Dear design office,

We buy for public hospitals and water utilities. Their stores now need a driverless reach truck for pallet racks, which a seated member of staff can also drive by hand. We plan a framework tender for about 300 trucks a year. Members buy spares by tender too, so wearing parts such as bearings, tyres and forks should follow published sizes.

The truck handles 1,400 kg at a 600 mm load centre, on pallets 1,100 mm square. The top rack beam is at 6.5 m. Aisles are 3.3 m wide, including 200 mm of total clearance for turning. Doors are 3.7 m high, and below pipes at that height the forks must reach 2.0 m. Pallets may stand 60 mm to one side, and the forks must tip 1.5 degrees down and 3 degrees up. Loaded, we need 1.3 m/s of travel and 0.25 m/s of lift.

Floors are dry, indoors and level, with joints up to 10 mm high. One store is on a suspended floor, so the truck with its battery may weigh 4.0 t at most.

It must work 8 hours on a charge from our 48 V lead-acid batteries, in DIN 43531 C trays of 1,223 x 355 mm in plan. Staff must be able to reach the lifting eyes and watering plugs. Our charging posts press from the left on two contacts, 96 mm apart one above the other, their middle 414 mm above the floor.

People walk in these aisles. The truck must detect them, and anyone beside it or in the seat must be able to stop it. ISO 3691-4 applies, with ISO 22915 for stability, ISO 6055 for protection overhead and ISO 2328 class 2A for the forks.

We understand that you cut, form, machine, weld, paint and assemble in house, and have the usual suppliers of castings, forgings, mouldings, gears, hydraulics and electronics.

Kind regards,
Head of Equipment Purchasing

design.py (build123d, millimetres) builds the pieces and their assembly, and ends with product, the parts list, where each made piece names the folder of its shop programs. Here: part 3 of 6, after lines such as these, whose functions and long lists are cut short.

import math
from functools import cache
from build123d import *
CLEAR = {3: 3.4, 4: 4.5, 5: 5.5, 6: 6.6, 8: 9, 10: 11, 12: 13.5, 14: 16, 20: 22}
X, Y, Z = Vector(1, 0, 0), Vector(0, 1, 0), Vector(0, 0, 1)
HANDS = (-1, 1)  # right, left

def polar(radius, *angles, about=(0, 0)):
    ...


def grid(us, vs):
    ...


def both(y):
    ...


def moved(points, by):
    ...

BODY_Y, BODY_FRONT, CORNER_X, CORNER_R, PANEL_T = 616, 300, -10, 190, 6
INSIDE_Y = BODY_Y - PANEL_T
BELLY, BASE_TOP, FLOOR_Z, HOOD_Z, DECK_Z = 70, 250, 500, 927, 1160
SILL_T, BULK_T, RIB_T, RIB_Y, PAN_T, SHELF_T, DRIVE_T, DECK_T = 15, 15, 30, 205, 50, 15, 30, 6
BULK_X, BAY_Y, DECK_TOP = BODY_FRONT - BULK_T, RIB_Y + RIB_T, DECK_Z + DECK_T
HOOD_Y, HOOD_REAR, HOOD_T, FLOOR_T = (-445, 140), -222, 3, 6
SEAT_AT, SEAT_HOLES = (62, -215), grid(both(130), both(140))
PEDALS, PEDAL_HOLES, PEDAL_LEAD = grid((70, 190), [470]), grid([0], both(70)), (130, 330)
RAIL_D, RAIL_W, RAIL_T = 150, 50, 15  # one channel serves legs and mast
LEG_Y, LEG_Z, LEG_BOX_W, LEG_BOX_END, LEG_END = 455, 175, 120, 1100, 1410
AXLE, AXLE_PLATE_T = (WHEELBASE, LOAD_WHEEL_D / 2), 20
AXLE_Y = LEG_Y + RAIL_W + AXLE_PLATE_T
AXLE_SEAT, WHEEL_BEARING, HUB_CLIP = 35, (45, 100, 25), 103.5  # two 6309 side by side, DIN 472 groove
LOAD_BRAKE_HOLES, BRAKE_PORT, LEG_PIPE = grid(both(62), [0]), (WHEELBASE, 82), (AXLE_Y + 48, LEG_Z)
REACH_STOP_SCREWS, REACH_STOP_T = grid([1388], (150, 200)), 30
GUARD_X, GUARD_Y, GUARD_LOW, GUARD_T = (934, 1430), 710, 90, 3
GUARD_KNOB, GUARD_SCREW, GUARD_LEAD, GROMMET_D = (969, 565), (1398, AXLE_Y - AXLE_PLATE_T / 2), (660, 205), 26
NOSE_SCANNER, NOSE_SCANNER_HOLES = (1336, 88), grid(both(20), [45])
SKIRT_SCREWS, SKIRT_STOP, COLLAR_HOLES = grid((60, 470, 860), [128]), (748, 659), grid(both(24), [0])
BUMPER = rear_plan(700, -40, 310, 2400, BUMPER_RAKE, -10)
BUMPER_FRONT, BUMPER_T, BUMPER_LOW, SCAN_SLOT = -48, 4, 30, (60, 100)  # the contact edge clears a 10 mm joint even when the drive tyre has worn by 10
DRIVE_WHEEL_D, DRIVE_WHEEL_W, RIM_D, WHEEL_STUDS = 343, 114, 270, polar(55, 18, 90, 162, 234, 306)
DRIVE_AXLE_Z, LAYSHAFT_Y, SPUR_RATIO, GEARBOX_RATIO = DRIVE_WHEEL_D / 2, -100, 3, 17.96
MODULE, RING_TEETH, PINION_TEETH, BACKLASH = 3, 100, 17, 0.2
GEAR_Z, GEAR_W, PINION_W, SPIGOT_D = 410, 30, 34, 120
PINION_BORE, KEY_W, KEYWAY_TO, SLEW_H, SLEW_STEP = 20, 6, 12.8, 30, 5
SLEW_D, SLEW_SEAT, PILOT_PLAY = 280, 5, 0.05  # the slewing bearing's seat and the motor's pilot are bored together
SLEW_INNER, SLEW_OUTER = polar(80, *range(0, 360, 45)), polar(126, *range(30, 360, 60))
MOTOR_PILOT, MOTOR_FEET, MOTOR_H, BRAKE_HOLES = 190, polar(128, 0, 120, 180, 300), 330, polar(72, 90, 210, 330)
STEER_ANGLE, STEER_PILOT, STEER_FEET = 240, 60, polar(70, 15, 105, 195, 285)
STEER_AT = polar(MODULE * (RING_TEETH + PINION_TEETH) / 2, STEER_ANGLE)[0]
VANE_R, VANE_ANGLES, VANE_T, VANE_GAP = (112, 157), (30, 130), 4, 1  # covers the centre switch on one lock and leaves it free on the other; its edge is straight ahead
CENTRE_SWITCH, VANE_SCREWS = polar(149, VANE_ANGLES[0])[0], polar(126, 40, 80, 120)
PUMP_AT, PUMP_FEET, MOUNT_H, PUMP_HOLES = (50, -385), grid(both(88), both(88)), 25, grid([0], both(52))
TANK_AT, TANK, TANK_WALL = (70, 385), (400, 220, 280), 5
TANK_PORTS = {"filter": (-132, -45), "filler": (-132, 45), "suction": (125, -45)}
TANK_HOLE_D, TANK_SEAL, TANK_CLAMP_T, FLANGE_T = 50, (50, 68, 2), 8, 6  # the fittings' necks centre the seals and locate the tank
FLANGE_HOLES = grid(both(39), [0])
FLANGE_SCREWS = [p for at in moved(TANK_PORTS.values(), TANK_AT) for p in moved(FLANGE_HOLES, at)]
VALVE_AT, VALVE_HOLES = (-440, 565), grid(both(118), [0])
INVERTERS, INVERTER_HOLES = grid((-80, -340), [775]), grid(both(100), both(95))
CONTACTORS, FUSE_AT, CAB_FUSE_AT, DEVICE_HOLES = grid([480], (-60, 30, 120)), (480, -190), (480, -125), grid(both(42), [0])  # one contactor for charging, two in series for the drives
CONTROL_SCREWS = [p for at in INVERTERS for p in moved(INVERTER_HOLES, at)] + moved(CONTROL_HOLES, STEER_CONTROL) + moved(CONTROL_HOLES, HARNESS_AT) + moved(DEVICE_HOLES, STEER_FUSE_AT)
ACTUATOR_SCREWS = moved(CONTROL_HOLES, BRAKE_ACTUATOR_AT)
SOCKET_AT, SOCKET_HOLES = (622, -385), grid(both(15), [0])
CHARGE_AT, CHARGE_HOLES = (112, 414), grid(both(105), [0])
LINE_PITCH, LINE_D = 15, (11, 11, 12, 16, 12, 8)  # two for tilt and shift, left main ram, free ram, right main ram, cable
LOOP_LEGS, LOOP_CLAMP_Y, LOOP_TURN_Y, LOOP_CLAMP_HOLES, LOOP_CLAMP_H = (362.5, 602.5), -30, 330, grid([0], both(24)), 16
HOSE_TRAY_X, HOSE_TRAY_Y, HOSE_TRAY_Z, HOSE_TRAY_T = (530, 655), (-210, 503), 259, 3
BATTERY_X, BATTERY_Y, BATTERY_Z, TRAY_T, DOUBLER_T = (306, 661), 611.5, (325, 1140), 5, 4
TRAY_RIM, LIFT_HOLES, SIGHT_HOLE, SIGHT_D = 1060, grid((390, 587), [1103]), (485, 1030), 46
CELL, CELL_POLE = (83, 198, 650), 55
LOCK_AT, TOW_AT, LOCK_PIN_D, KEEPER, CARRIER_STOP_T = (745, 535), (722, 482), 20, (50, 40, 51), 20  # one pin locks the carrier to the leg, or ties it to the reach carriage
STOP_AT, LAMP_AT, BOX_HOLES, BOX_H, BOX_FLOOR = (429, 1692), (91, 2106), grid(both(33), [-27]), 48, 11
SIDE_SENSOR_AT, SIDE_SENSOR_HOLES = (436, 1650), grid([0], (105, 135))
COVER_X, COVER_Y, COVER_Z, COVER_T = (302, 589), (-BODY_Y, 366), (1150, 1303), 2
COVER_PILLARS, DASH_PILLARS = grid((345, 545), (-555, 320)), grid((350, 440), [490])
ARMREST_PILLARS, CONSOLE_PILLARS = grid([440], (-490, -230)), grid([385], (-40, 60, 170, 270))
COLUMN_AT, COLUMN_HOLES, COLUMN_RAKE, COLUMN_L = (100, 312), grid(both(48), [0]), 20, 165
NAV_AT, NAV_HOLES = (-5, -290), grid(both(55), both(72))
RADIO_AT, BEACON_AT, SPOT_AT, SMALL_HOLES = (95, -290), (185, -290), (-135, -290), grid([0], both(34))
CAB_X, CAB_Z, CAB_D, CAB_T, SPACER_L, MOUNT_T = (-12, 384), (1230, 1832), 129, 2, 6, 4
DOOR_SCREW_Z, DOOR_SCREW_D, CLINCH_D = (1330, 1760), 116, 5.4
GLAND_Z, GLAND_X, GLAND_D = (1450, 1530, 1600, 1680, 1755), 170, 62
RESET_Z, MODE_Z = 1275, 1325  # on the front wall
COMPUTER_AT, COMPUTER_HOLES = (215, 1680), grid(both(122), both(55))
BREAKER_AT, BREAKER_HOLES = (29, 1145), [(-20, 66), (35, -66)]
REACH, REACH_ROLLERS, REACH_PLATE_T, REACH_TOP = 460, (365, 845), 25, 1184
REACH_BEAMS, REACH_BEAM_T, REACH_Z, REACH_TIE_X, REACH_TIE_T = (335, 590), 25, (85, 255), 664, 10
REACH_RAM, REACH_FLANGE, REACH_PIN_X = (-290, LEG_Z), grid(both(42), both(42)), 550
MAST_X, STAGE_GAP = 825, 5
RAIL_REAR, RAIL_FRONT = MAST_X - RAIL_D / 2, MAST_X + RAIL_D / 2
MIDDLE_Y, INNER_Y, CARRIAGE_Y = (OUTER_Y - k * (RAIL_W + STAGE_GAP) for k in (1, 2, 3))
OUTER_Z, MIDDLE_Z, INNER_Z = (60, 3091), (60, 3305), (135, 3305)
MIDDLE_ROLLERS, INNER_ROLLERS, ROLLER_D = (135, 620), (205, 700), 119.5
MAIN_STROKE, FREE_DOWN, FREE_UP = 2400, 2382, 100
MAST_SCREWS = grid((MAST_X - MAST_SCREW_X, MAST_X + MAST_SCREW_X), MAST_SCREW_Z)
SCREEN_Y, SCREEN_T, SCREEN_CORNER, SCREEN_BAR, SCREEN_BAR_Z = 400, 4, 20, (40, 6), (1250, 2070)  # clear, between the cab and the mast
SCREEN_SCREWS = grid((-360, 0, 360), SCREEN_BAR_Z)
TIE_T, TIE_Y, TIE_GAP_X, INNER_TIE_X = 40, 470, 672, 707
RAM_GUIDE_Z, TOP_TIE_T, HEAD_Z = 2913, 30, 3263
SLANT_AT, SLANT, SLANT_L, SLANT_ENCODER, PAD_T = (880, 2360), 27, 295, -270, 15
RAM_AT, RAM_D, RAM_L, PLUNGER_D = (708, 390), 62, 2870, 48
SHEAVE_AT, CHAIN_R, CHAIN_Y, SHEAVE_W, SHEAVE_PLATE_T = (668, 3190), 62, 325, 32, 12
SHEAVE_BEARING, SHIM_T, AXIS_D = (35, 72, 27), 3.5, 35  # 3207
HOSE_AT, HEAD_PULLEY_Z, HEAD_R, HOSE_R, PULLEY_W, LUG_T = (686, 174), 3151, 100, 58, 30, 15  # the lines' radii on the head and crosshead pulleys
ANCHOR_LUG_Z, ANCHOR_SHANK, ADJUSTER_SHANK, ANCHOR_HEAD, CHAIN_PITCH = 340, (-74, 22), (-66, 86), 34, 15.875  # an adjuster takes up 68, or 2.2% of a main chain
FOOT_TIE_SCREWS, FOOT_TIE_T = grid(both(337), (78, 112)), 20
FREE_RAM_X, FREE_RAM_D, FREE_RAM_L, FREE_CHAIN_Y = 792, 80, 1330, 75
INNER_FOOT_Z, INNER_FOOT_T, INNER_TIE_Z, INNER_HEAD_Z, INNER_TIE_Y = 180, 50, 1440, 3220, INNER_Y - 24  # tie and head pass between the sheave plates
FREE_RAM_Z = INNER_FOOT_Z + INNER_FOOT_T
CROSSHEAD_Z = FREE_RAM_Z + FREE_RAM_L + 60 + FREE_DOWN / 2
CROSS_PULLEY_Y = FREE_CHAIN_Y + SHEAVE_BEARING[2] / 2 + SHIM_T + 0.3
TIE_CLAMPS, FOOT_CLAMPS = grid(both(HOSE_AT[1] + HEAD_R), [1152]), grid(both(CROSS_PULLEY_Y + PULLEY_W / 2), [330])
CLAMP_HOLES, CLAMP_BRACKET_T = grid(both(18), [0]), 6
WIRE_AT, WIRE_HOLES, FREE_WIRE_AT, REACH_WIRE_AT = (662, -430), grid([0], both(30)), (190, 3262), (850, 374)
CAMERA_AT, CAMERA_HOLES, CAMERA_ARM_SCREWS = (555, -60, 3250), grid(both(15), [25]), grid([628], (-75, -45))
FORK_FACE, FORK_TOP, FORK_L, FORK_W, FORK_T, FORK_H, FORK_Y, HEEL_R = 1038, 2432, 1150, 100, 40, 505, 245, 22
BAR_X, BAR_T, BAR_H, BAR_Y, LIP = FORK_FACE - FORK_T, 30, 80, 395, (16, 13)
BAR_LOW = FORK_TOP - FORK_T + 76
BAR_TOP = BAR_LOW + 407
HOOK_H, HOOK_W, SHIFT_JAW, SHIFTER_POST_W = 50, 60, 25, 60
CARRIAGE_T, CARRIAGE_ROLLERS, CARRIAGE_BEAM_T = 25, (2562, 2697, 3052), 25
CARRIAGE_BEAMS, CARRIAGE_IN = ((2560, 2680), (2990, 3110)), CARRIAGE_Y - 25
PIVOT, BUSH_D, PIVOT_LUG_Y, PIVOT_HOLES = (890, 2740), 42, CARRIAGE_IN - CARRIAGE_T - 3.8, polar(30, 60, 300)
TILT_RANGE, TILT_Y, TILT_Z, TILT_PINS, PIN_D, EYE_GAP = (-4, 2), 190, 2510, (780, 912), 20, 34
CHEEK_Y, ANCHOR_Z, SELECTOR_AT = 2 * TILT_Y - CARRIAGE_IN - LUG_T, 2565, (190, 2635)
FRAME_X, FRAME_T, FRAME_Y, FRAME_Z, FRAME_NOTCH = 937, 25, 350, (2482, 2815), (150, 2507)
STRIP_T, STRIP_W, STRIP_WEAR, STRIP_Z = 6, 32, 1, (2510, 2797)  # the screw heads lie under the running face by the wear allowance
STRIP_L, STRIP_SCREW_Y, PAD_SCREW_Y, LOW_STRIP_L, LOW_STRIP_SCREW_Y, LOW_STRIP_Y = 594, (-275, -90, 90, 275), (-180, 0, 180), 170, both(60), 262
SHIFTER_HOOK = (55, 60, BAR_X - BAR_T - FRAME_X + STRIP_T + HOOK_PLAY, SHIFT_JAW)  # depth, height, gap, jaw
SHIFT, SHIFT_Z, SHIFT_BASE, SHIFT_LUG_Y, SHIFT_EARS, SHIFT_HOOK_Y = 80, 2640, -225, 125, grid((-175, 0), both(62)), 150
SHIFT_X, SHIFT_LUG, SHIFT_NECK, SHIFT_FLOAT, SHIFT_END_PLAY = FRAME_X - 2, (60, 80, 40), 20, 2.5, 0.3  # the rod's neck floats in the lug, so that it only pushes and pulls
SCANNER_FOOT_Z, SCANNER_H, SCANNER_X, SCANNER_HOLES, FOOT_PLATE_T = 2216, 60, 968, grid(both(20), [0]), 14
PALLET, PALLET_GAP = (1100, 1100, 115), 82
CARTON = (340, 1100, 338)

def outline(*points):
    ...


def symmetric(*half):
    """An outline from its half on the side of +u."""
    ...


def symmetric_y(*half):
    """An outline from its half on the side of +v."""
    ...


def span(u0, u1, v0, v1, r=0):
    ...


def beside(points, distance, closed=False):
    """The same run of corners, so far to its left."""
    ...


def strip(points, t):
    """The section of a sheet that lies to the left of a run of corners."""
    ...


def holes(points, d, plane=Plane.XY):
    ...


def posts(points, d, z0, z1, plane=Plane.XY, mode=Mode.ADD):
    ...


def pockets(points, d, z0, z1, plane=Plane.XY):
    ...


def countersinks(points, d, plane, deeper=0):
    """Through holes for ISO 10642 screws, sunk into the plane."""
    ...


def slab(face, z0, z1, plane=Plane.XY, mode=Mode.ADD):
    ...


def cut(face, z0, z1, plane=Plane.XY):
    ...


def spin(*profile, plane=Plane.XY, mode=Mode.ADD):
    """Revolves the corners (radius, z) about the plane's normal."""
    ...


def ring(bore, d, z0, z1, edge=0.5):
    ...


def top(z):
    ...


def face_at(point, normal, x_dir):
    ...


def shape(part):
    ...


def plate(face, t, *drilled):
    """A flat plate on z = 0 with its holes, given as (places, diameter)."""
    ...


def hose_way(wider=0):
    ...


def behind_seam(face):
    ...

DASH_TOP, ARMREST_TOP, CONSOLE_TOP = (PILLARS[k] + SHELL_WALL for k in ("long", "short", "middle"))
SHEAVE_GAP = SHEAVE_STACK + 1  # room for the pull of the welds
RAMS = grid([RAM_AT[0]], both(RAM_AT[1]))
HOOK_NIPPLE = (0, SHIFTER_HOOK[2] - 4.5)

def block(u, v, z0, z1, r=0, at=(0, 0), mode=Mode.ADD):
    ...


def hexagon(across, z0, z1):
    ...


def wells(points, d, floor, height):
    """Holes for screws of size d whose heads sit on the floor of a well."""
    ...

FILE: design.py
def make_roller_core():
    """The inner ring of a combined roller, with the crown of its 40 side roller."""
    with BuildPart() as part:
        spin((25, 6), (40, 6), (40, 35), (0, 35), (0, 24.5), (25, 24.5))
        posts([(0, 19.7)], 40, -10, 10, Plane.YZ)
        pockets([(0, 0)], 50, -5, 24.5)
    return shape(part)


def make_roller_ring():
    with BuildPart() as part:
        r = ROLLER_D / 2
        spin((40.05, 6.5), (r, 6.5, 2), (r, 38.5, 2), (40.05, 38.5))
    return shape(part)


def tyre(bore, d, z0, z1):
    with BuildPart() as part:
        spin((bore / 2, z0), (d / 2, z0, 8), (d / 2, z1, 8), (bore / 2, z1))
    return shape(part)


def make_load_brake():
    with BuildPart() as part:
        ring(84, 188, 0, 28, 2)
        wells(LOAD_BRAKE_HOLES, 8, 8, 28)
    return shape(part)


def make_drive_rim():
    with BuildPart() as part:
        r, w = RIM_D / 2, DRIVE_WHEEL_W / 2
        spin((35, -30), (r - 15, -30, 8), (r - 12, -w), (r, -w), (r, w), (r - 12, w), (r - 15, -14, 8), (35, -14))
        holes(WHEEL_STUDS, CLEAR[12])
    return shape(part)


AXLE_PLANE = face_at((0, 0, DRIVE_AXLE_Z), Y, X)


def make_gearbox_case():
    with BuildPart() as part:
        posts([(0, 0)], 230, 348, GEAR_Z)
        posts([(0, LAYSHAFT_Y)], 172, 348, 388)
        posts([(0, 0)], SPIGOT_D - PILOT_PLAY, GEAR_Z, GEAR_Z + GEAR_W + SLEW_H - 5)
        slab(outline((-70, 349), (-96, 230, 100), (-96, DRIVE_AXLE_Z - 96, 96), (96, DRIVE_AXLE_Z - 96, 96), (96, 230, 100), (70, 349)), 64, 149, Plane.XZ)
        pockets([(0, 0)], 56, 356, 380)
        pockets([(0, LAYSHAFT_Y)], 156, 356, 380)
        pockets([(0, 0)], 40, 380, 480)
        pockets([(0, LAYSHAFT_Y)], 30.1, 250, 356)
        pockets([(0, 0)], 176, -142, -82, AXLE_PLANE)
        pockets([(0, 0)], 70, -82, -60, AXLE_PLANE)
        pockets(SLEW_INNER, 10, GEAR_Z - 24, GEAR_Z)
    return shape(part)


def keyed(z0, z1, way=False):
    """A DIN 6885 8 x 7 key on the traction motor's 25 shaft, or its keyway."""
    slab(span(8.5, 15.8 if way else 15.5, -4, 4), z0, z1, mode=Mode.SUBTRACT if way else Mode.ADD)


def make_gearbox_input():
    with BuildPart() as part:
        r = -LAYSHAFT_Y / (1 + SPUR_RATIO)
        spin((0, 356.2), (r, 356.2), (r, 379.8), (19.95, 379.8), (19.95, 480), (13.5, 480), (12.49, 479), (12.49, 440), (0, 440))
        keyed(440, 480, way=True)
    return shape(part)


def make_gearbox_layshaft():
    with BuildPart() as part:
        r = -LAYSHAFT_Y * SPUR_RATIO / (1 + SPUR_RATIO) - 0.2
        spin((0, DRIVE_AXLE_Z + 60), (10, DRIVE_AXLE_Z + 60), (14, DRIVE_AXLE_Z + 84), (15, DRIVE_AXLE_Z + 90), (15, 356.2), (r, 356.2), (r, 379.8), (0, 379.8))
    return shape(part)


def make_gearbox_output():
    with BuildPart() as part:
        spin((0, -141.8), (84, -141.8), (84, LAYSHAFT_Y - 14.3), (60, LAYSHAFT_Y - 10.3), (56, -122), (34.95, -122), (34.95, -63.8), (70, -63.8), (70, -30), (34.95, -30), (34.95, -12), (0, -12))
        pockets(WHEEL_STUDS, 12, -56, -30)
    return shape(part)


def make_slewing_inner():
    with BuildPart() as part:
        spin((SPIGOT_D / 2, 0), (103, 0), (103, 13), (108, 17.5), (103, 22), (103, SLEW_H), (SPIGOT_D / 2, SLEW_H))
        holes(SLEW_INNER, CLEAR[10])
    return shape(part)


def make_slewing_outer():
    with BuildPart() as part:
        r, high = (SLEW_D - PILOT_PLAY) / 2, SLEW_STEP + SLEW_H
        spin((103.1, SLEW_STEP), (r, SLEW_STEP), (r, high - 1), (r - 1, high), (103.1, high), (103.1, 22), (108.1, 17.5), (103.1, 13))
        holes(SLEW_OUTER, 10)
    return shape(part)


def feet(points, d, t, hub):
    """A round flange with an ear for each screw."""
    posts([(0, 0)], hub, 0, t)
    for x, y in points:
        slab(Rot(0, 0, math.degrees(math.atan2(y, x))) * outline((0, -1.3 * d), (math.hypot(x, y) + 1.3 * d, -1.3 * d, 1.3 * d), (math.hypot(x, y) + 1.3 * d, 1.3 * d, 1.3 * d), (0, 1.3 * d)), 0, t)
    holes(points, CLEAR[d])


def end_shield(d, height):
    """The slotted aluminium cap over a motor's fan."""
    spin((d / 2 - 8, 0), (d / 2, 0), (d / 2, height, 6), (12.6, height), (12.6, height - 12), (d / 2 - 8, height - 12))
    with Locations(top(height / 2 - 3)):
        with PolarLocations(d / 2 - 4, 16):
            Box(14, 16, height - 36, mode=Mode.SUBTRACT)


MOTOR_BODY_H = 250


def make_traction_stator():
    with BuildPart() as part:
        feet(MOTOR_FEET, 10, 14, 212)
        r = (MOTOR_PILOT - PILOT_PLAY) / 2
        spin((0, -5), (r - 1, -5), (r, -4), (r, 0), (0, 0))
        posts([(0, 0)], 204, 14, MOTOR_BODY_H)
        pockets([(0, 0)], 111, 30, MOTOR_BODY_H)
        with PolarLocations(86, 12, 15):  # cooling ducts from the inlets to the fan
            with Locations((0, 0, (24 + MOTOR_BODY_H) / 2)):
                Box(14, 22, MOTOR_BODY_H - 24, mode=Mode.SUBTRACT)
            with Locations((10, 0, 36)):
                Box(20, 22, 24, mode=Mode.SUBTRACT)
        holes([(0, 0)], 35.1)
    return shape(part)


def make_traction_shield():
    with BuildPart() as part:
        end_shield(212, MOTOR_H - MOTOR_BODY_H)
        holes(BRAKE_HOLES, 6)
    return shape(part)


def make_traction_rotor():
    with BuildPart() as part:
        spin((0, -58), (11.5, -58), (12.5, -57), (12.5, -20), (17.5, -20), (17.5, 30.2), (55, 30.2), (55, 235), (17.5, 235), (17.5, 272), (85, 272), (85, 290), (12.5, 290), (12.5, MOTOR_H + 30), (0, MOTOR_H + 30))
        keyed(-55, -23)
        keyed(MOTOR_H + 3, MOTOR_H + 25)
    return shape(part)


def make_brake_magnet():
    with BuildPart() as part:
        spin((24, 0), (84, 0), (84, 55, 3), (24, 55), (24, 16.2), (61, 16.2), (61, 6), (24, 6))
        wells(BRAKE_HOLES, 6, 20, 55)
    return shape(part)


def make_brake_disc():
    with BuildPart() as part:
        spin((12.49, 2), (22, 2), (22, 6.1), (60, 6.1), (60, 16.1), (22, 16.1), (22, 26), (12.49, 26))
        keyed(2, 26, way=True)
    return shape(part)


PINION_Z = GEAR_Z - (PINION_W - GEAR_W) / 2
KEY_Z, KEY_L = 5, 25


def make_steering_case():
    with BuildPart() as part:
        feet(STEER_FEET, 8, 12, 100)
        spin((0, -54), (STEER_PILOT / 2 - 0.05, -54), (STEER_PILOT / 2 - 0.05, 5), (45, 5), (45, 105), (55, 115), (55, 160), (52, 160), (52, 245), (55, 245), (55, 290, 5), (29, 290), (29, 322, 3), (0, 322))
        spin((0, -54), (14.05, -54), (14.05, -20), (20, -20), (20, -9.8), (0, -9.8), mode=Mode.SUBTRACT)
    return shape(part)


def make_steering_shaft():
    """The pinion's underside is z = 0."""
    with BuildPart() as part:
        rise = FLOOR_Z - PINION_Z
        spin((0, 0.5), (9.5, 0.5), (10, 1), (10, PINION_W), (14, PINION_W), (14, rise - 19.9), (19.9, rise - 19.9), (19.9, rise - 10), (0, rise - 10))
        cut(span(6.5, 11, -3, 3), KEY_Z, KEY_Z + KEY_L)
        pockets([(0, 0)], 8, 0, 22)
    return shape(part)


def make_key():
    return plate(span(6.5, 12.5, -3, 3), KEY_L)


PUMP_BODY_H = 285


def make_pump_motor():
    with BuildPart() as part:
        feet(PUMP_FEET, 8, 12, 212)
        posts([(0, 0)], 206, 12, PUMP_BODY_H)
        pockets(PUMP_HOLES, 10, 0, 22)
        pockets([(0, 0)], 36.5, 0, 6)
    return shape(part)


def make_pump_shield():
    with BuildPart() as part:
        end_shield(216, 85)
    return shape(part)


def make_gear_pump():
    """Its flange bears on z = 0."""
    with BuildPart() as part:
        block(84, 128, 0, 14, 14)
        block(100, 78, 14, 118, 14)
        posts([(0, 0)], 36.4, -5, 0)
        posts([(0, 85)], 34, -66, 66, Plane.YZ)
        holes(PUMP_HOLES, CLEAR[10])
    return shape(part)


def make_rubber_mount():
    with BuildPart() as part:
        spin((0, -13), (4, -13), (4, 0), (20, 0), (20, MOUNT_H), (4, MOUNT_H), (4, MOUNT_H - 12), (0, MOUNT_H - 12))
    return shape(part)


def make_buffer():
    with BuildPart() as part:
        spin((0, -13), (4, -13), (4, 0), (22, 0), (19, REACH_BEAMS[0] - BODY_FRONT, 4), (0, REACH_BEAMS[0] - BODY_FRONT))
    return shape(part)


def make_valve_block():
    with BuildPart() as part:
        block(260, 60, 0, 12, 6)
        block(204, 90, 12, 88, 4)
        posts(grid((-75, -25, 25, 75), [50]), 38, -92, -45, Plane.XZ)
        holes(VALVE_HOLES, CLEAR[8])
    return shape(part)


INVERTER_STUDS = grid((-64, -32, 0, 32, 64), [-55])


def make_inverter():
    with BuildPart() as part:
        block(220, 210, 0, 12, 6)
        block(176, 170, 12, 62, 10)
        posts(INVERTER_STUDS, 16, 62, 72)
        block(60, 22, 62, 74, 3, (0, 55))
        holes(INVERTER_HOLES, CLEAR[6])
    return shape(part)


def housing(size, fixings, d, ear=4, r=4):
    """A unit on a flat base with an ear for each screw."""
    reach = [max(abs(p[k]) for p in fixings) + 2 * d for k in (0, 1)]
    block(*(max(2 * reach[k], size[k]) for k in (0, 1)), 0, ear, 3)
    block(size[0], size[1], ear, size[2], r)
    holes(fixings, CLEAR[d])


def unit(size, fixings, d, ear=4):
    with BuildPart() as part:
        housing(size, fixings, d, ear)
    return shape(part)


def make_contactor():
    with BuildPart() as part:
        housing((60, 56, 80), DEVICE_HOLES, 6, 6)
        posts(grid(both(17), [0]), 16, 80, 94)
    return shape(part)


def make_battery_socket():
    with BuildPart() as part:
        block(56, 70, 0, 34, 5)
        wells(SOCKET_HOLES, 6, 6, 34)
        block(44, 24, 6, 28, 0, (0, -35), Mode.SUBTRACT)
    return shape(part)


def make_battery_plug():
    with BuildPart() as part:
        block(56, 64, 1, 34, 5, (0, -67))
        block(44, 12, 6, 28, 0, (0, -29))
    return shape(part)


def make_cell():
    with BuildPart() as part:
        block(CELL[0], CELL[1], 0, CELL[2], 4)
        posts(grid([0], both(CELL_POLE)), 32, CELL[2], CELL[2] + 20)
        posts([(0, 0)], 42, CELL[2], CELL[2] + 14)
    return shape(part)


CHARGE_H, CHARGE_BARS, CHARGE_BAR_HOLES = 58, grid([0], both(48)), grid((-105, 0, 105), [0])
CHARGE_BAR_SCREWS = [p for at in CHARGE_BARS for p in moved(CHARGE_BAR_HOLES, at)]


def make_charge_block():
    with BuildPart() as part:
        loft([span(*both(175), *both(98), 4), top(CHARGE_H) * span(*both(142), *both(84), 4)], ruled=True)
        wells(CHARGE_HOLES, 6, 14, CHARGE_H)
        pockets(CHARGE_BAR_SCREWS, 5, CHARGE_H - 12, CHARGE_H)
    return shape(part)


def make_charge_bar():
    with BuildPart() as part:
        block(255, 42, 0, 6, 3)
        countersinks(CHARGE_BAR_HOLES, 5, top(6))
    return shape(part)


def make_seat():
    with BuildPart() as part:
        slab(outline((-150, 100), (190, 85, 30), (228, 195, 45), (-150, 172, 60), (-178, 440, 400), (-180, 712, 42), (-282, 712, 50), (-236, 100, 30)), -205, 205, Plane.YZ)
        fillet([e for f in part.faces().filter_by(Axis.X) for e in f.edges()], 24)
        for k in range(5):
            block(320 - 16 * (k % 2), 340 - 16 * (k % 2), 22 * k, 22 * k + 22, 25)
        pockets(SEAT_HOLES, 8, 0, 18)
    return shape(part)


def make_pedal(master_cylinder=False):
    with BuildPart() as part:
        block(80, 165, 0, 6, 6)
        if master_cylinder:
            posts([(-50, -30)], 32, 0, 70)
        slab(outline((-55, 6), (55, 6), (55, 30), (95, 78, 4), (84, 88, 4), (-55, 18)), -36, 36, Plane.YZ)
        holes(PEDAL_HOLES[:1], CLEAR[6])
        wells(PEDAL_HOLES[1:], 6, 6, 100)
    return shape(part)


COLUMN_PLANE = Plane(Rot(COLUMN_RAKE, 0, 0) * Pos(0, 0, COLUMN_L))


def make_steering_column():
    with BuildPart() as part:
        posts([(0, 0)], 62, -COLUMN_L - 15, 0, COLUMN_PLANE)
        split(bisect_by=Plane.XY, keep=Keep.TOP)
        block(120, 76, 0, 6, 10)
        spin((0, -40), (15, -40), (15, -25), (10.05, -25), (10.05, 0), (0, 0), plane=COLUMN_PLANE, mode=Mode.SUBTRACT)
        holes(COLUMN_HOLES, CLEAR[6])
    return shape(part)


def make_handwheel():
    with BuildPart() as part:
        spin((0, -39.9), (14.9, -39.9), (14.9, -25.1), (10, -25.1), (10, 0.2), (36, 0.2), (42, 38, 12), (0, 42))
        spin((131, 15, 13), (161, 15, 13), (161, 45, 13), (131, 45, 13))
        for angle in (30, 150, 270):
            slab(Rot(0, 0, angle) * span(25, 146, -12, 12), 20, 35)
        spin((0, 30), (8, 30), (8, 52), (20, 58, 5), (20, 82, 12), (0, 82), plane=Plane.XY.shift_origin((*polar(110, 270)[0], 0)))
    return shape(part)


def make_joystick():
    with BuildPart() as part:
        block(76, 128, 0, 4, 20)
        spin((0, 4), (34, 4), (30, 8), (12, 10), (12, 13), (20, 14), (20, 22, 6), (0, 22))
        holes(grid([0], both(50)), CLEAR[6])
    return shape(part)


def make_display():
    with BuildPart() as part:
        block(60, 128, 0, 4, 8)
        slab(outline((12, 4), (62, 4), (70, 20, 3), (12, 10, 2)), -82, 82, Plane.XZ)
        holes(grid([0], both(50)), CLEAR[6])
    return shape(part)


def make_pillar(length):
    with BuildPart() as part:
        hexagon(13, 0, length)
        pockets([(0, 0)], 6, 0, 18)
        pockets([(0, 0)], 6, length - 18, length)
    return shape(part)


def make_navigator():
    with BuildPart() as part:
        housing((140, 120, 88), NAV_HOLES, 5, 5, 8)
        posts(grid(both(38), [55]), 30, 58, 63, Plane.XZ)
    return shape(part)


def make_radio():
    with BuildPart() as part:
        housing((48, 50, 68), SMALL_HOLES, 5, 5)
    return shape(part)


def make_beacon_base():
    with BuildPart() as part:
        block(48, 88, 0, 5, 10)
        posts([(0, 0)], 48, 5, 30)
        pockets([(0, 0)], 40, 21, 30)
        holes(SMALL_HOLES, CLEAR[5])
    return shape(part)


def make_beacon_dome():
    with BuildPart() as part:
        spin((0, 22), (20, 22), (20, 30), (23, 30), (23, 69, 22), (0, 69))
    return shape(part)


def make_spot_lamp():
    with BuildPart() as part:
        block(36, 88, 0, 5, 6)
        slab(outline((8, 4), (8, 12), (-52, 42), (-60, 32), (-12, 4)), -12, 12, Plane.XZ)
        spin((0, -20), (20, -20), (24, -12), (24, 22), (0, 22), plane=face_at((-76, 0, 36), (-0.8, 0, -0.6), Y))
        holes(SMALL_HOLES, CLEAR[5])
    return shape(part)


def make_button_box():
    with BuildPart() as part:
        block(84, 72, 0, BOX_H, 6)
        wells(grid(both(33), both(27)), 4, BOX_FLOOR, BOX_H)
        pockets([(0, 0)], 22, BOX_H - 14, BOX_H)
    return shape(part)


def make_stop_collar():
    with BuildPart() as part:
        spin((0, -38), (13.5, -38), (13.5, 0), (32, 0), (32, 6, 2), (11, 6), (11, -8), (0, -8))
        holes(COLLAR_HOLES, CLEAR[3])
    return shape(part)


def make_stop_button():
    with BuildPart() as part:
        spin((0, -11), (11, -11), (11, 0), (14, 0), (14, 13), (20, 15), (20, 27, 5), (0, 30))
    return shape(part)


def make_lamp_lens():
    with BuildPart() as part:
        spin((0, -11), (11, -11), (11, 0), (27, 0), (27, 20, 16), (0, 22))
    return shape(part)

def make_side_sensor():
    with BuildPart() as part:
        block(64, 150, 0, 56, 5, (0, 75))
        spin((0, 0), (29, 0), (29, 60), (22, 66), (22, 104), (9, 108), (9, 124), (0, 124), plane=face_at((0, 0, 30), -Y, X))
        pockets(SIDE_SENSOR_HOLES, 6, 0, 14)
    return shape(part)


def scanner(size, fixings, d):
    """A laser scanner that hangs head down: its back on z = 0, its window below y = 0."""
    with BuildPart() as part:
        block(size[0], size[1], 0, size[2], 4, (0, size[1] / 2))
        r = 0.43 * size[0]
        spin((0, 0), (r - 6, 0), (r, 38), (r + 2, 38), (r + 2, 46, 3), (0, 46), plane=face_at((0, 0, size[2] - size[0] / 2), -Y, X))
        pockets(fixings, d, 0, 12)
    return shape(part)


def make_pallet_scanner():
    with BuildPart() as part:
        block(60, 60, 0, 34, 5)
        spin((0, 34), (24, 34), (21, SCANNER_H), (0, SCANNER_H), plane=Plane.XY.shift_origin((6, 0, 0)))
        pockets(SCANNER_HOLES, 5, 0, 10)
    return shape(part)


def make_star_knob():
    with BuildPart() as part:
        spin((0, -12), (4, -12), (4, 0), (8, 0), (7, 18), (19, 24), (19, 33, 3), (0, 34))
        pockets(polar(22, *range(0, 360, 60)), 13, 15, 40)
    return shape(part)


def make_contact_edge():
    with BuildPart() as part:
        slab(behind_seam(strip(beside(BUMPER, -12), 12)), BUMPER_LOW - 5, SCAN_SLOT[0] - 6)
    return shape(part)


BREAKER_H = 84


def make_breaker_box():
    with BuildPart() as part:
        block(118, 158, 0, BREAKER_H, 6)
        wells(BREAKER_HOLES, 5, 10, BREAKER_H)
        pockets([(0, 0)], 32, 0, 6)  # cable entry
        posts([(24, 40)], 22, 79, 99, Plane.XZ)
    return shape(part)


def make_breaker_window():
    with BuildPart() as part:
        block(98, 108, 0, 10, 5)
        block(60, 70, 7, 10, 3, mode=Mode.SUBTRACT)
    return shape(part)


def make_computer():
    with BuildPart() as part:
        housing((224, 150, 72), COMPUTER_HOLES, 4)
        with Locations((0, 0, 72)):
            with GridLocations(20, 0, 10, 1):
                Box(10, 150, 24, mode=Mode.SUBTRACT)
    return shape(part)


def make_gland():
    with BuildPart() as part:
        hexagon(25, 0, 7)
        spin((0, -14), (10, -14), (10, 3), (12, 3), (12, 27, 5), (0, 27))
        holes([(0, 0)], 11.2)
    return shape(part)


def make_grommet(t):
    """For a sheet that lies between z = 0 and t."""
    with BuildPart() as part:
        bore, r = 9, GROMMET_D / 2
        spin((bore, -2), (r + 0.7, -2, 0.5), (r + 0.7, 0), (r, 0), (r, t), (r + 3, t), (r + 3, t + 2.5, 1.5), (bore, t + 2.5))
    return shape(part)


def threaded_sensor(d, inside, outside):
    """A threaded barrel with its lock nut on z = 0."""
    with BuildPart() as part:
        posts([(0, 0)], d, -inside, outside)
        hexagon(1.4 * d, 0, 4)
    return shape(part)


def make_wire_encoder():
    with BuildPart() as part:
        housing((56, 40, 40), WIRE_HOLES, 6, 6, 6)
    return shape(part)


def make_camera():
    with BuildPart() as part:
        slab(symmetric((62, -50), (62, 66), (40, 76)), 0, 128)
        cut(outline((-52, 96), (-52, 130), (0, 130)), -70, 70, Plane.YZ)
        pockets(CAMERA_HOLES, 6, 0, 14)
    return shape(part)


CHAIN_ROWS, CHAIN_PIN_D, LEAF_T = both(6), 6, 4.8
ANCHOR_PIN_Z = ANCHOR_HEAD - 9


def make_anchor(shank):
    """Its slotted head is drawn with the chain's pin in it."""
    with BuildPart() as part:
        low, neck = shank
        posts([(0, 0)], 20, low, neck)
        block(20, 28, neck, neck + ANCHOR_HEAD, 2)
        for y in CHAIN_ROWS:
            block(20, LEAF_T + 0.4, neck + ANCHOR_PIN_Z - 9, neck + ANCHOR_HEAD, at=(0, y), mode=Mode.SUBTRACT)
        posts([(0, neck + ANCHOR_PIN_Z)], CHAIN_PIN_D, -15.5, 15.5, Plane.XZ)
    return shape(part)


def make_chain_end():
    with BuildPart() as part:
        for y in CHAIN_ROWS:
            slab(span(-7, 7, -7, CHAIN_PITCH + 7, 7), y - LEAF_T / 2, y + LEAF_T / 2, Plane.XZ)
        posts([(0, CHAIN_PITCH)], CHAIN_PIN_D, -12, 12, Plane.XZ)
        holes([(0, 0)], CHAIN_PIN_D + 0.1, Plane.XZ)
    return shape(part)


FORK_TIP, HEEL_OUTER_R, LOWER_HOOK_H, FORK_HOOK_D = 12, 45, 35, 35
LATCH_AT, LATCH_SEAT = (-FORK_T - LIP[0] / 2, 0), BAR_TOP - LIP[1] + 1 + HOOK_H - FORK_TOP


def make_fork():
    """ISO 2330, 1150 x 100 x 40, with an upset heel and ISO 2328 class 2A hooks; the origin is where the blade's top meets the shank's face."""
    with BuildPart() as part:
        slab(outline((-FORK_T, FORK_H, 4), (-FORK_T, -FORK_T, HEEL_OUTER_R), (450, -FORK_T), (FORK_L, -FORK_TIP, 4), (FORK_L, 0, 4), (0, 0, HEEL_R), (0, FORK_H, 12)), *both(FORK_W / 2), Plane.XZ)
        slab(symmetric_y((-FORK_T, FORK_W / 2), (FORK_L - 60, FORK_W / 2, 150), (FORK_L, FORK_W / 2 - 22, 20)), -FORK_T, FORK_H, mode=Mode.INTERSECT)
        back, gap, jaw = -FORK_T - FORK_HOOK_D, -FORK_T - LIP[0] - 0.5, LIP[1] - 1
        for seat, way, height in ((BAR_TOP - FORK_TOP, 1, HOOK_H), (BAR_LOW - 1 - FORK_TOP, -1, LOWER_HOOK_H)):
            tip = seat - way * jaw
            slab(outline((-FORK_T, seat), (-FORK_T, tip + way * height), (back, tip + way * height, 4), (back, tip), (gap, tip), (gap, seat)), *both(HOOK_W / 2), Plane.XZ)
        pockets([LATCH_AT], 10, BAR_TOP - FORK_TOP, LATCH_SEAT)
    return shape(part)


def make_grease_nipple():
    with BuildPart() as part:
        hexagon(7, 0, 3)
        spin((0, -5.5), (3, -5.5), (3, 3), (2, 4), (2, 6), (3.25, 7.5), (2.2, 10.5), (0, 10.5))
    return shape(part)


def make_lock_pin():
    with BuildPart() as part:
        r = LOCK_PIN_D / 2
        spin((0, -50), (r - 2, -50), (r, -47), (r, 0), (16, 0), (16, 5), (9, 9), (9, 18), (15, 21), (15, 27, 3), (0, 27))
    return shape(part)


def make_loop_clamp():
    with BuildPart() as part:
        block(96, 24, 0, 2 * LOOP_CLAMP_H - 4, 3)
        block(22, 66, 0, 6, 5)
        for k, d in enumerate(LINE_D):
            pockets([((2.5 - k) * LINE_PITCH, LOOP_CLAMP_H)], d, -12, 12, Plane.XZ)
        holes(LOOP_CLAMP_HOLES, CLEAR[5])
    return shape(part)


def make_panel_switch(key=False):
    with BuildPart() as part:
        spin((0, -14), (11, -14), (11, 0), (14.5, 0), (14.5, 8, 1), (11, 8), (11, 10, 1), (0, 10))
        if key:
            block(16, 3, 10, 20, 1)
    return shape(part)


def make_contact_block():
    """It screws on behind the panel, which lies above z = 0."""
    with BuildPart() as part:
        posts([(0, 0)], 30, -14, 0)
        block(28, 28, -42, -14, 2)
        pockets([(0, 0)], 22, -14, 0)
    return shape(part)


def make_level_indicator():
    """It snaps into the tray's end, which lies between z = 0 and its thickness."""
    with BuildPart() as part:
        r = SIGHT_D / 2
        spin((0, -2), (r - 0.5, -2), (r + 0.6, 0), (r, 0), (r, TRAY_T), (r + 3, TRAY_T), (r + 3, TRAY_T + 2.5, 1), (0, TRAY_T + 2.5))
        block(22, 22, TRAY_T + 2.5, TRAY_T + 3.5, 3)
    return shape(part)


def make_hose_clamp():
    with BuildPart() as part:
        block(52, 30, 0, 28, 3)
        block(25, 30, 0, 25, mode=Mode.SUBTRACT)
        pockets(CLAMP_HOLES, 6, 0, 14)
    return shape(part)


def make_edge_trim():
    """It lines the hose way; the bulkhead lies between z = 0 and its thickness."""
    with BuildPart() as part:
        for wider, z0, z1 in ((0.7, -2, 0), (0, 0, BULK_T), (4, BULK_T, BULK_T + 2)):
            slab(hose_way(wider), z0, z1)
        cut(hose_way(-3), -2, BULK_T + 2)
    return shape(part)


def make_fork_latch():
    with BuildPart() as part:
        spin((0, -46), (3.9, -46), (3.9, -24), (5, -24), (5, 0), (7, 0), (7, 28), (12, 30), (12, 42, 4), (0, 42))
    return shape(part)


def tank_fitting(height, depth):
    """It hangs in the tank from a flange with two screws."""
    with BuildPart() as part:
        d = TANK_HOLE_D
        spin((0, -depth), (d / 2 - 0.5, -depth), (d / 2 - 0.5, 0), (d / 2 + 5, 0), (d / 2 + 5, height, 4), (0, height))
        block(d + 44, d + 12, 0, FLANGE_T, d / 2)
        holes(FLANGE_HOLES, CLEAR[6])
    return shape(part)


TANK_ROD_L = 320


def cylinder_barrel(d, bore, rod, length, base, room, start=0):
    """Along z, with the room that its piston sweeps."""
    spin((0, start), (d / 2, start), (d / 2, length, 2), (rod / 2 + 0.05, length), (rod / 2 + 0.05, base + room), (bore / 2, base + room), (bore / 2, base), (0, base))


def cylinder_rod(bore, rod, piston, length):
    spin((0, 0), (bore / 2 - 0.05, 0), (bore / 2 - 0.05, piston), (rod / 2, piston), (rod / 2, length), (0, length))


def eye(z, d, bore, width):
    posts([(0, z)], d, *both(width / 2), Plane.XZ)
    pockets([(0, z)], bore, *both(width), Plane.XZ)


REACH_BASE_X, RAM_BASE, PISTON = -80, 20, 40
REACH_PORTS, REACH_GLAND_X, REACH_PORT_H = (-69, 250), 452, 50


def make_reach_barrel():
    with BuildPart() as part:
        flange = BODY_FRONT - REACH_BASE_X
        block(112, 112, flange, flange + 16, 12)
        pockets([(0, 0)], 55, flange, flange + 16)
        cylinder_barrel(62, 50, 30, 570, RAM_BASE, REACH + PISTON)
        ports = [x - REACH_BASE_X for x in (*REACH_PORTS, REACH_GLAND_X)]
        posts(grid([0], ports), 20, -REACH_PORT_H, -28, Plane.YZ)
        posts([(-41, 0)], 12, *ports[1:])  # transfer pipe from the second union to the gland, ahead of the piston's whole stroke
        holes(REACH_FLANGE, CLEAR[12])
    return shape(part)


def make_reach_rod():
    with BuildPart() as part:
        length = REACH_PIN_X - REACH_BASE_X - RAM_BASE
        cylinder_rod(50, 30, PISTON, length - 12)
        eye(length, 46, PIN_D, EYE_GAP - 0.6)
    return shape(part)


RAM_Z = OUTER_Z[0] + TIE_T


def make_main_barrel():
    with BuildPart() as part:
        cylinder_barrel(RAM_D, 52, PLUNGER_D, RAM_L, 2 * RAM_BASE, MAIN_STROKE + PISTON)
        pockets([(0, 0)], 12, 0, 26)
    return shape(part)


def make_main_plunger():
    with BuildPart() as part:
        length = HEAD_Z - RAM_Z - 2 * RAM_BASE
        cylinder_rod(52, PLUNGER_D, PISTON, length)
        pockets([(0, 0)], 12, length - 26, length)
    return shape(part)


FREE_BASE = 28
CROSS_EYE = 2 * (FREE_CHAIN_Y - SHEAVE_BEARING[2] / 2 - SHIM_T)


def make_free_barrel():
    with BuildPart() as part:
        cylinder_barrel(FREE_RAM_D, 70, 65, FREE_RAM_L, FREE_BASE, (FREE_DOWN + FREE_UP) / 2 + 20)
        pockets([(0, 0)], 12, 0, 24)
    return shape(part)


def make_free_plunger():
    with BuildPart() as part:
        length = CROSSHEAD_Z - FREE_DOWN / 2 - FREE_RAM_Z - FREE_BASE
        cylinder_rod(70, 65, 20, length - 20)
        eye(length, 68, AXIS_D, CROSS_EYE)
    return shape(part)


TILT_PISTON_AT, TILT_PORTS, SHIFT_PORTS = 38, (803, 856), (-217, -18)  # the ports lie beyond the pistons' strokes


def make_tilt_barrel():
    with BuildPart() as part:
        cylinder_barrel(62, 50, 25, 92, 29, 40, start=14)
        eye(0, 42, PIN_D, CARRIAGE_IN - CHEEK_Y - LUG_T - 1)
    return shape(part)


def make_tilt_rod():
    with BuildPart() as part:
        length = TILT_PINS[1] - TILT_PINS[0] - TILT_PISTON_AT
        cylinder_rod(50, 25, 14, length - 12)
        eye(length, 42, PIN_D, EYE_GAP - 0.6)
    return shape(part)


SHIFT_PISTON_AT = 15 + SHIFT
SHIFT_NECK_Z = [SHIFT_LUG_Y - SHIFT_BASE - SHIFT_PISTON_AT + v for v in both((SHIFT_LUG[2] + SHIFT_END_PLAY) / 2)]
SHIFT_WASHER_T, SHIFT_STUD = 6, 29


def make_shift_barrel():
    with BuildPart() as part:
        for y in sorted({p[0] for p in SHIFT_EARS}):
            slab(span(-10, 2, -76, 76), y - SHIFT_BASE - 13, y - SHIFT_BASE + 13)
        pockets([(0, 0)], 56, 0, 240)
        cylinder_barrel(60, 50, 25, 240, 15, 2 * SHIFT + 25)
        pockets([(z, y - SHIFT_BASE) for y, z in SHIFT_EARS], CLEAR[10], -10, 2, Plane.YZ)
    return shape(part)


def make_shift_rod():
    with BuildPart() as part:
        (a, b), r = SHIFT_NECK_Z, SHIFT_NECK / 2
        cylinder_rod(50, 25, 25, a - 6)
        spin((0, a - 6), (19, a - 6), (19, a), (r, a), (r, b), (8, b), (8, b + SHIFT_STUD - 1), (7, b + SHIFT_STUD), (0, b + SHIFT_STUD))
    return shape(part)


def make_pallet():
    with BuildPart() as part:
        length, width, height = PALLET
        xs, ys = (50, length / 2, length - 50), (50 - width / 2, 0, width / 2 - 50)
        for y in ys:
            block(length, 100, 0, 16, at=(length / 2, y))
        for x in xs:
            for y in ys:
                block(100, 100, 16, PALLET_GAP, at=(x, y))
            block(54, width, PALLET_GAP, height - 16, at=(x, 0))
        for k in range(7):
            block(length, 100, height - 16, height, at=(length / 2, (k - 3) * (width - 100) / 6))
    return shape(part)


def make_carton():
    with BuildPart() as part:
        block(CARTON[0], CARTON[1] / 3, 0, CARTON[2], 4)
    return shape(part)


def make_carton_row():
    with BuildPart() as part:
        block(CARTON[0], CARTON[1], 0, CARTON[2], 4)
        for y in both(CARTON[1] / 6):
            block(CARTON[0], 4, 6, CARTON[2], at=(0, y), mode=Mode.SUBTRACT)
    return shape(part)


# ---------------------------------------------------------------- places


def facing(point, way, x_dir):
    return Location(Plane(point, x_dir=x_dir, z_dir=way))


def up(points, z):
    return [Pos(x, y, z) for x, y in points]


def down(points, z):
    return [facing((x, y, z), -Z, X) for x, y in points]


def right(points, y):
    return [facing((x, y, z), -Y, X) for x, z in points]


def left(points, y):
    return [facing((x, y, z), Y, -X) for x, z in points]


def outward(points, y):
    return right(points, -y) + left(points, y)


def inward(points, y):
    return left(points, -y) + right(points, y)


def fore(points, x):
    return [facing((x, y, z), X, Y) for y, z in points]


def aft(points, x):
    return [facing((x, y, z), -X, -Y) for y, z in points]


def side(y):
    return facing((0, y, 0), -Y, X)


def sides(y, t):
    """A plate of thickness t on the right and on the left, y from the middle."""
    return [side(-y), side(y + t)]


def across(x):
    return facing((x, 0, 0), X, Y)


def level(z):
    return Pos(0, 0, z)


def flipped(z, t):
    """A plate on the right (turned over) and on the left."""
    return [facing((0, 0, z + t), -Z, X), level(z)]


def paired(points):
    return [(x, h * y) for h in HANDS for x, y in points]


def each(places, piece):
    return [place * piece for place in places]


def shifted(places, z):
    return [place * Pos(0, 0, z) for place in places]


def within(places, points, z=0):
    return [place * Pos(u, v, z) for place in places for u, v in points]


def lying(point):
    """A cylinder along x with its eyes along y."""
    return facing(point, X, -Z)


AXLES = outward([AXLE], AXLE_Y)
WHEEL_BEARINGS = [place * Pos(0, 0, AXLE_SEAT + k * WHEEL_BEARING[2]) for place in AXLES for k in (0, 1)]
DRIVE_AXLE = Location(AXLE_PLANE)
RING_PHASE = round(STEER_ANGLE * RING_TEETH / 360) * 360 / RING_TEETH - STEER_ANGLE
PINION = Pos(*STEER_AT, PINION_Z) * Rot(0, 0, STEER_ANGLE + 180 + 180 / PINION_TEETH - RING_PHASE * RING_TEETH / PINION_TEETH)
PUMP_Z, TANK_Z = FLOOR_Z + MOUNT_H, BELLY + PAN_T
TANK_TOP = TANK_Z + TANK[2]
LID_Z = TANK_TOP + TANK_SEAL[2]
LID_TOP = LID_Z + TANK_CLAMP_T
PORTS = {name: Pos(TANK_AT[0] + x, TANK_AT[1] + y, LID_TOP) for name, (x, y) in TANK_PORTS.items()}
LOOP_CLAMPS = [Pos(LOOP_LEGS[0], LOOP_CLAMP_Y, HOSE_TRAY_Z + HOSE_TRAY_T), Pos(LOOP_LEGS[1], LOOP_CLAMP_Y, REACH_Z[1])]
ROLLERS = (outward(grid(REACH_ROLLERS, [LEG_Z]), LEG_Y - STAGE_GAP) + outward(grid([MAST_X], MIDDLE_ROLLERS), MIDDLE_Y)
           + outward(grid([MAST_X], INNER_ROLLERS), INNER_Y) + outward(grid([MAST_X], CARRIAGE_ROLLERS), CARRIAGE_Y))
SHEAVES = outward([SHEAVE_AT], CHAIN_Y) + outward([(FREE_RAM_X, CROSSHEAD_Z)], FREE_CHAIN_Y)
SHEAVE_PINS = inward([SHEAVE_AT], CHAIN_Y + SHEAVE_GAP / 2 + SHEAVE_PLATE_T)
HEAD_PULLEYS = grid(both(HOSE_AT[1]), [HEAD_PULLEY_Z])
PULLEY_X = HOSE_AT[0] - PULLEY_W / 2
PULLEYS = fore(HEAD_PULLEYS, PULLEY_X) + outward([(FREE_RAM_X, CROSSHEAD_Z)], CROSS_PULLEY_Y)
PULLEY_PINS = aft(HEAD_PULLEYS, PULLEY_X + PULLEY_W + 0.3)
CROSSHEAD = [(FREE_RAM_X, CROSSHEAD_Z)]
CLEVIS_HALF = EYE_GAP / 2 + LUG_T
CLEVIS_PINS = right([(REACH_PIN_X, LEG_Z)], REACH_RAM[0] + CLEVIS_HALF) + outward([(TILT_PINS[1], TILT_Z)], TILT_Y - CLEVIS_HALF)
TILT_BASE_PINS = outward([(TILT_PINS[0], TILT_Z)], CHEEK_Y)
PIVOT_PINS = [facing((PIVOT[0], h * PIVOT_LUG_Y, PIVOT[1]), h * Y, X) for h in HANDS]
ANCHOR_SEATS = [((SHEAVE_AT[0] - CHAIN_R, CHAIN_Y), OUTER_Z[1], TOP_TIE_T), ((FREE_RAM_X - CHAIN_R, FREE_CHAIN_Y), INNER_TIE_Z + TIE_T, TIE_T),  # anchors of the main and the free chains
                ((SHEAVE_AT[0] + CHAIN_R, CHAIN_Y), ANCHOR_LUG_Z + TOP_TIE_T, TOP_TIE_T), ((FREE_RAM_X + CHAIN_R, FREE_CHAIN_Y), ANCHOR_Z + CARRIAGE_T, CARRIAGE_T)]  # their adjusters
ANCHORS = [place for at, z, t in ANCHOR_SEATS for place in up(paired([at]), z)]
LOAD_NUTS, ANCHOR_NUT_H = [place for at, z, t in ANCHOR_SEATS for place in down(paired([at]), z - t)], 18
CHAIN_ENDS = shifted(ANCHORS[:4], ANCHOR_SHANK[1] + ANCHOR_PIN_Z) + shifted(ANCHORS[4:], ADJUSTER_SHANK[1] + ANCHOR_PIN_Z)
SLANT_TIE = Pos(SLANT_AT[0], 0, SLANT_AT[1]) * Rot(0, -SLANT, 0)
WIRE_ENCODERS = [SLANT_TIE * facing((SLANT_ENCODER, WIRE_AT[1], 0), -Z, X), facing((RAIL_REAR, *FREE_WIRE_AT), X, Z), *left([REACH_WIRE_AT], LEG_Y - STAGE_GAP)]
STRIPS = fore([(0, STRIP_Z[1])], FRAME_X + FRAME_T) + aft([(0, STRIP_Z[1])], FRAME_X)
LOW_STRIPS = fore(grid(both(LOW_STRIP_Y), [STRIP_Z[0]]), FRAME_X + FRAME_T)
SLIDE_PAD = facing((FRAME_X + FRAME_T / 2, 0, FRAME_Z[1]), Z, Y)
SHIFTER_HOOKS = [facing((BAR_X - BAR_T, y, FRAME_Z[1] + STRIP_T - SHIFT_JAW), -Z, -Y) for y in both(SHIFT_HOOK_Y)]
SHIFT_ROD = facing((SHIFT_X, SHIFT_BASE + SHIFT_PISTON_AT, SHIFT_Z), Y, X)
NIPPLES = (aft(grid(both(LOW_STRIP_Y), [STRIP_Z[0]]), FRAME_X) + inward([PIVOT], PIVOT_LUG_Y - 6)
           + up(grid([BAR_X - BAR_T - HOOK_NIPPLE[1]], both(SHIFT_HOOK_Y)), FRAME_Z[1] + STRIP_T - SHIFT_JAW + SHIFTER_HOOK[1]))
SCREEN_X = REACH_TIE_X - SCREEN_T
SCANNER_FOOT = facing((0, 0, SCANNER_FOOT_Z + FOOT_PLATE_T), -Z, X)
BOXES = outward([STOP_AT], INSIDE_Y) + right([LAMP_AT], -BODY_Y)
COLLARS = up(paired([SKIRT_STOP]), BASE_TOP)
NOSE_SCANNERS = inward([NOSE_SCANNER], GUARD_Y - GUARD_T)
CABINET, MOUNT = side(-BODY_Y), side(-BODY_Y - CAB_T - SPACER_L)
MOUNT_FACE = -BODY_Y - CAB_T - SPACER_L - MOUNT_T
GLANDS = (aft(grid([-BODY_Y - GLAND_D], GLAND_Z), CAB_X[0] + CAB_T) + up([(GLAND_X, -BODY_Y - GLAND_D)], CAB_Z[1] - CAB_T - 0.5)
          + down([(GLAND_X, -BODY_Y - GLAND_D)], CAB_Z[0] + CAB_T + 0.5))
DOOR_SCREWS = grid([-BODY_Y - DOOR_SCREW_D], DOOR_SCREW_Z)
PANEL_SWITCHES = fore(grid([-BODY_Y - GLAND_D], (RESET_Z, MODE_Z)), CAB_X[1] - CAB_T)
HOSE_CLAMPS = fore(TIE_CLAMPS, REACH_TIE_X + REACH_TIE_T) + aft(FOOT_CLAMPS, RAIL_REAR - CLAMP_BRACKET_T)
HOOD_TOP, JUNCTION_Y = HOOD_Z + HOOD_T, STAGE_GAP - LEG_Y
COLUMN = Pos(*COLUMN_AT, DECK_TOP)
HANDWHEEL = COLUMN * COLUMN_PLANE.location
JOYSTICK_AT, DISPLAY_AT = ((a[0], (a[1] + b[1]) / 2) for a, b in (CONSOLE_PILLARS[:2], CONSOLE_PILLARS[2:]))
CONSOLE_WASHERS, CONSOLE_WASHER_T = up(DASH_PILLARS, DECK_TOP + DASH_TOP) + up(ARMREST_PILLARS, COVER_Z[1] + ARMREST_TOP), 1.6

CAP, BUTTON, SUNK = "ISO4762", "ISO7380", "ISO10642"
SCREWS = {  # standard, size, length, places; thread lock on all that touch no plastic
    "Load brake screw": (CAP, 8, 25, within(AXLES, LOAD_BRAKE_HOLES, 8)),
    "Axle screw": (CAP, 12, 30, shifted(AXLES, AXLE_SEAT + 2 * WHEEL_BEARING[2] + 6)),
    "Wheel screw": (CAP, 12, 35, within([DRIVE_AXLE], WHEEL_STUDS, -14)),
    "Inner ring screw": (CAP, 10, 80, up(SLEW_INNER, GEAR_Z + GEAR_W + SLEW_H)),
    "Vane screw": (SUNK, 4, 12, up(VANE_SCREWS, GEAR_Z + GEAR_W + VANE_T)),
    "Outer ring screw": (CAP, 10, 50, up(SLEW_OUTER, FLOOR_Z)),
    "Motor screw": (CAP, 10, 35, up(MOTOR_FEET, FLOOR_Z + 14)),
    "Brake screw": (CAP, 6, 30, up(BRAKE_HOLES, FLOOR_Z + MOTOR_H + 20)),
    "Steering motor screw": (CAP, 8, 25, up(moved(STEER_FEET, STEER_AT), FLOOR_Z + 12)),
    "Pinion screw": (CAP, 8, 20, down([STEER_AT], PINION_Z - 4)),
    "Pump screw": (CAP, 10, 30, down(moved(PUMP_HOLES, PUMP_AT), PUMP_Z - 14)),
    "Pump motor screw": (CAP, 8, 20, up(moved(PUMP_FEET, PUMP_AT), PUMP_Z + 12)),
    "Valve screw": (CAP, 8, 25, aft(moved(VALVE_HOLES, VALVE_AT), BULK_X - 12)),
    "Inverter screw": (CAP, 6, 25, aft(CONTROL_SCREWS, BULK_X - 12)),
    "Actuator screw": (CAP, 6, 25, aft(ACTUATOR_SCREWS, BULK_X - 12)),
    "Flange screw": (CAP, 6, 12, up(FLANGE_SCREWS, LID_TOP + FLANGE_T)),
    "Loop clamp screw": (BUTTON, 5, 12, within(LOOP_CLAMPS, LOOP_CLAMP_HOLES, 6)),
    "Reach cylinder screw": (CAP, 12, 30, fore(moved(REACH_FLANGE, REACH_RAM), BODY_FRONT + 16)),
    "Reach stop screw": (CAP, 12, 45, inward(REACH_STOP_SCREWS, LEG_Y + RAIL_W - RAIL_T - REACH_STOP_T)),
    "Mast screw": (CAP, 14, 40, outward(MAST_SCREWS, LEG_Y - STAGE_GAP)),
    "Screen screw": (BUTTON, 6, 12, aft(SCREEN_SCREWS, SCREEN_X - CONSOLE_WASHER_T)),
    "Ram foot screw": (CAP, 12, 60, down(RAMS, OUTER_Z[0])),
    "Free ram screw": (CAP, 12, 70, down([(FREE_RAM_X, 0)], INNER_FOOT_Z)),
    "Ram head screw": (CAP, 12, 60, up(RAMS, HEAD_Z + TIE_T)),
    "Hose clamp screw": (BUTTON, 6, 16, within(aft(TIE_CLAMPS, REACH_TIE_X) + fore(FOOT_CLAMPS, RAIL_REAR), CLAMP_HOLES)),
    "Foot tie screw": (CAP, 12, 35, aft(FOOT_TIE_SCREWS, RAIL_REAR - FOOT_TIE_T)),
    "Encoder screw": (CAP, 6, 16, within(WIRE_ENCODERS, WIRE_HOLES, 6)),
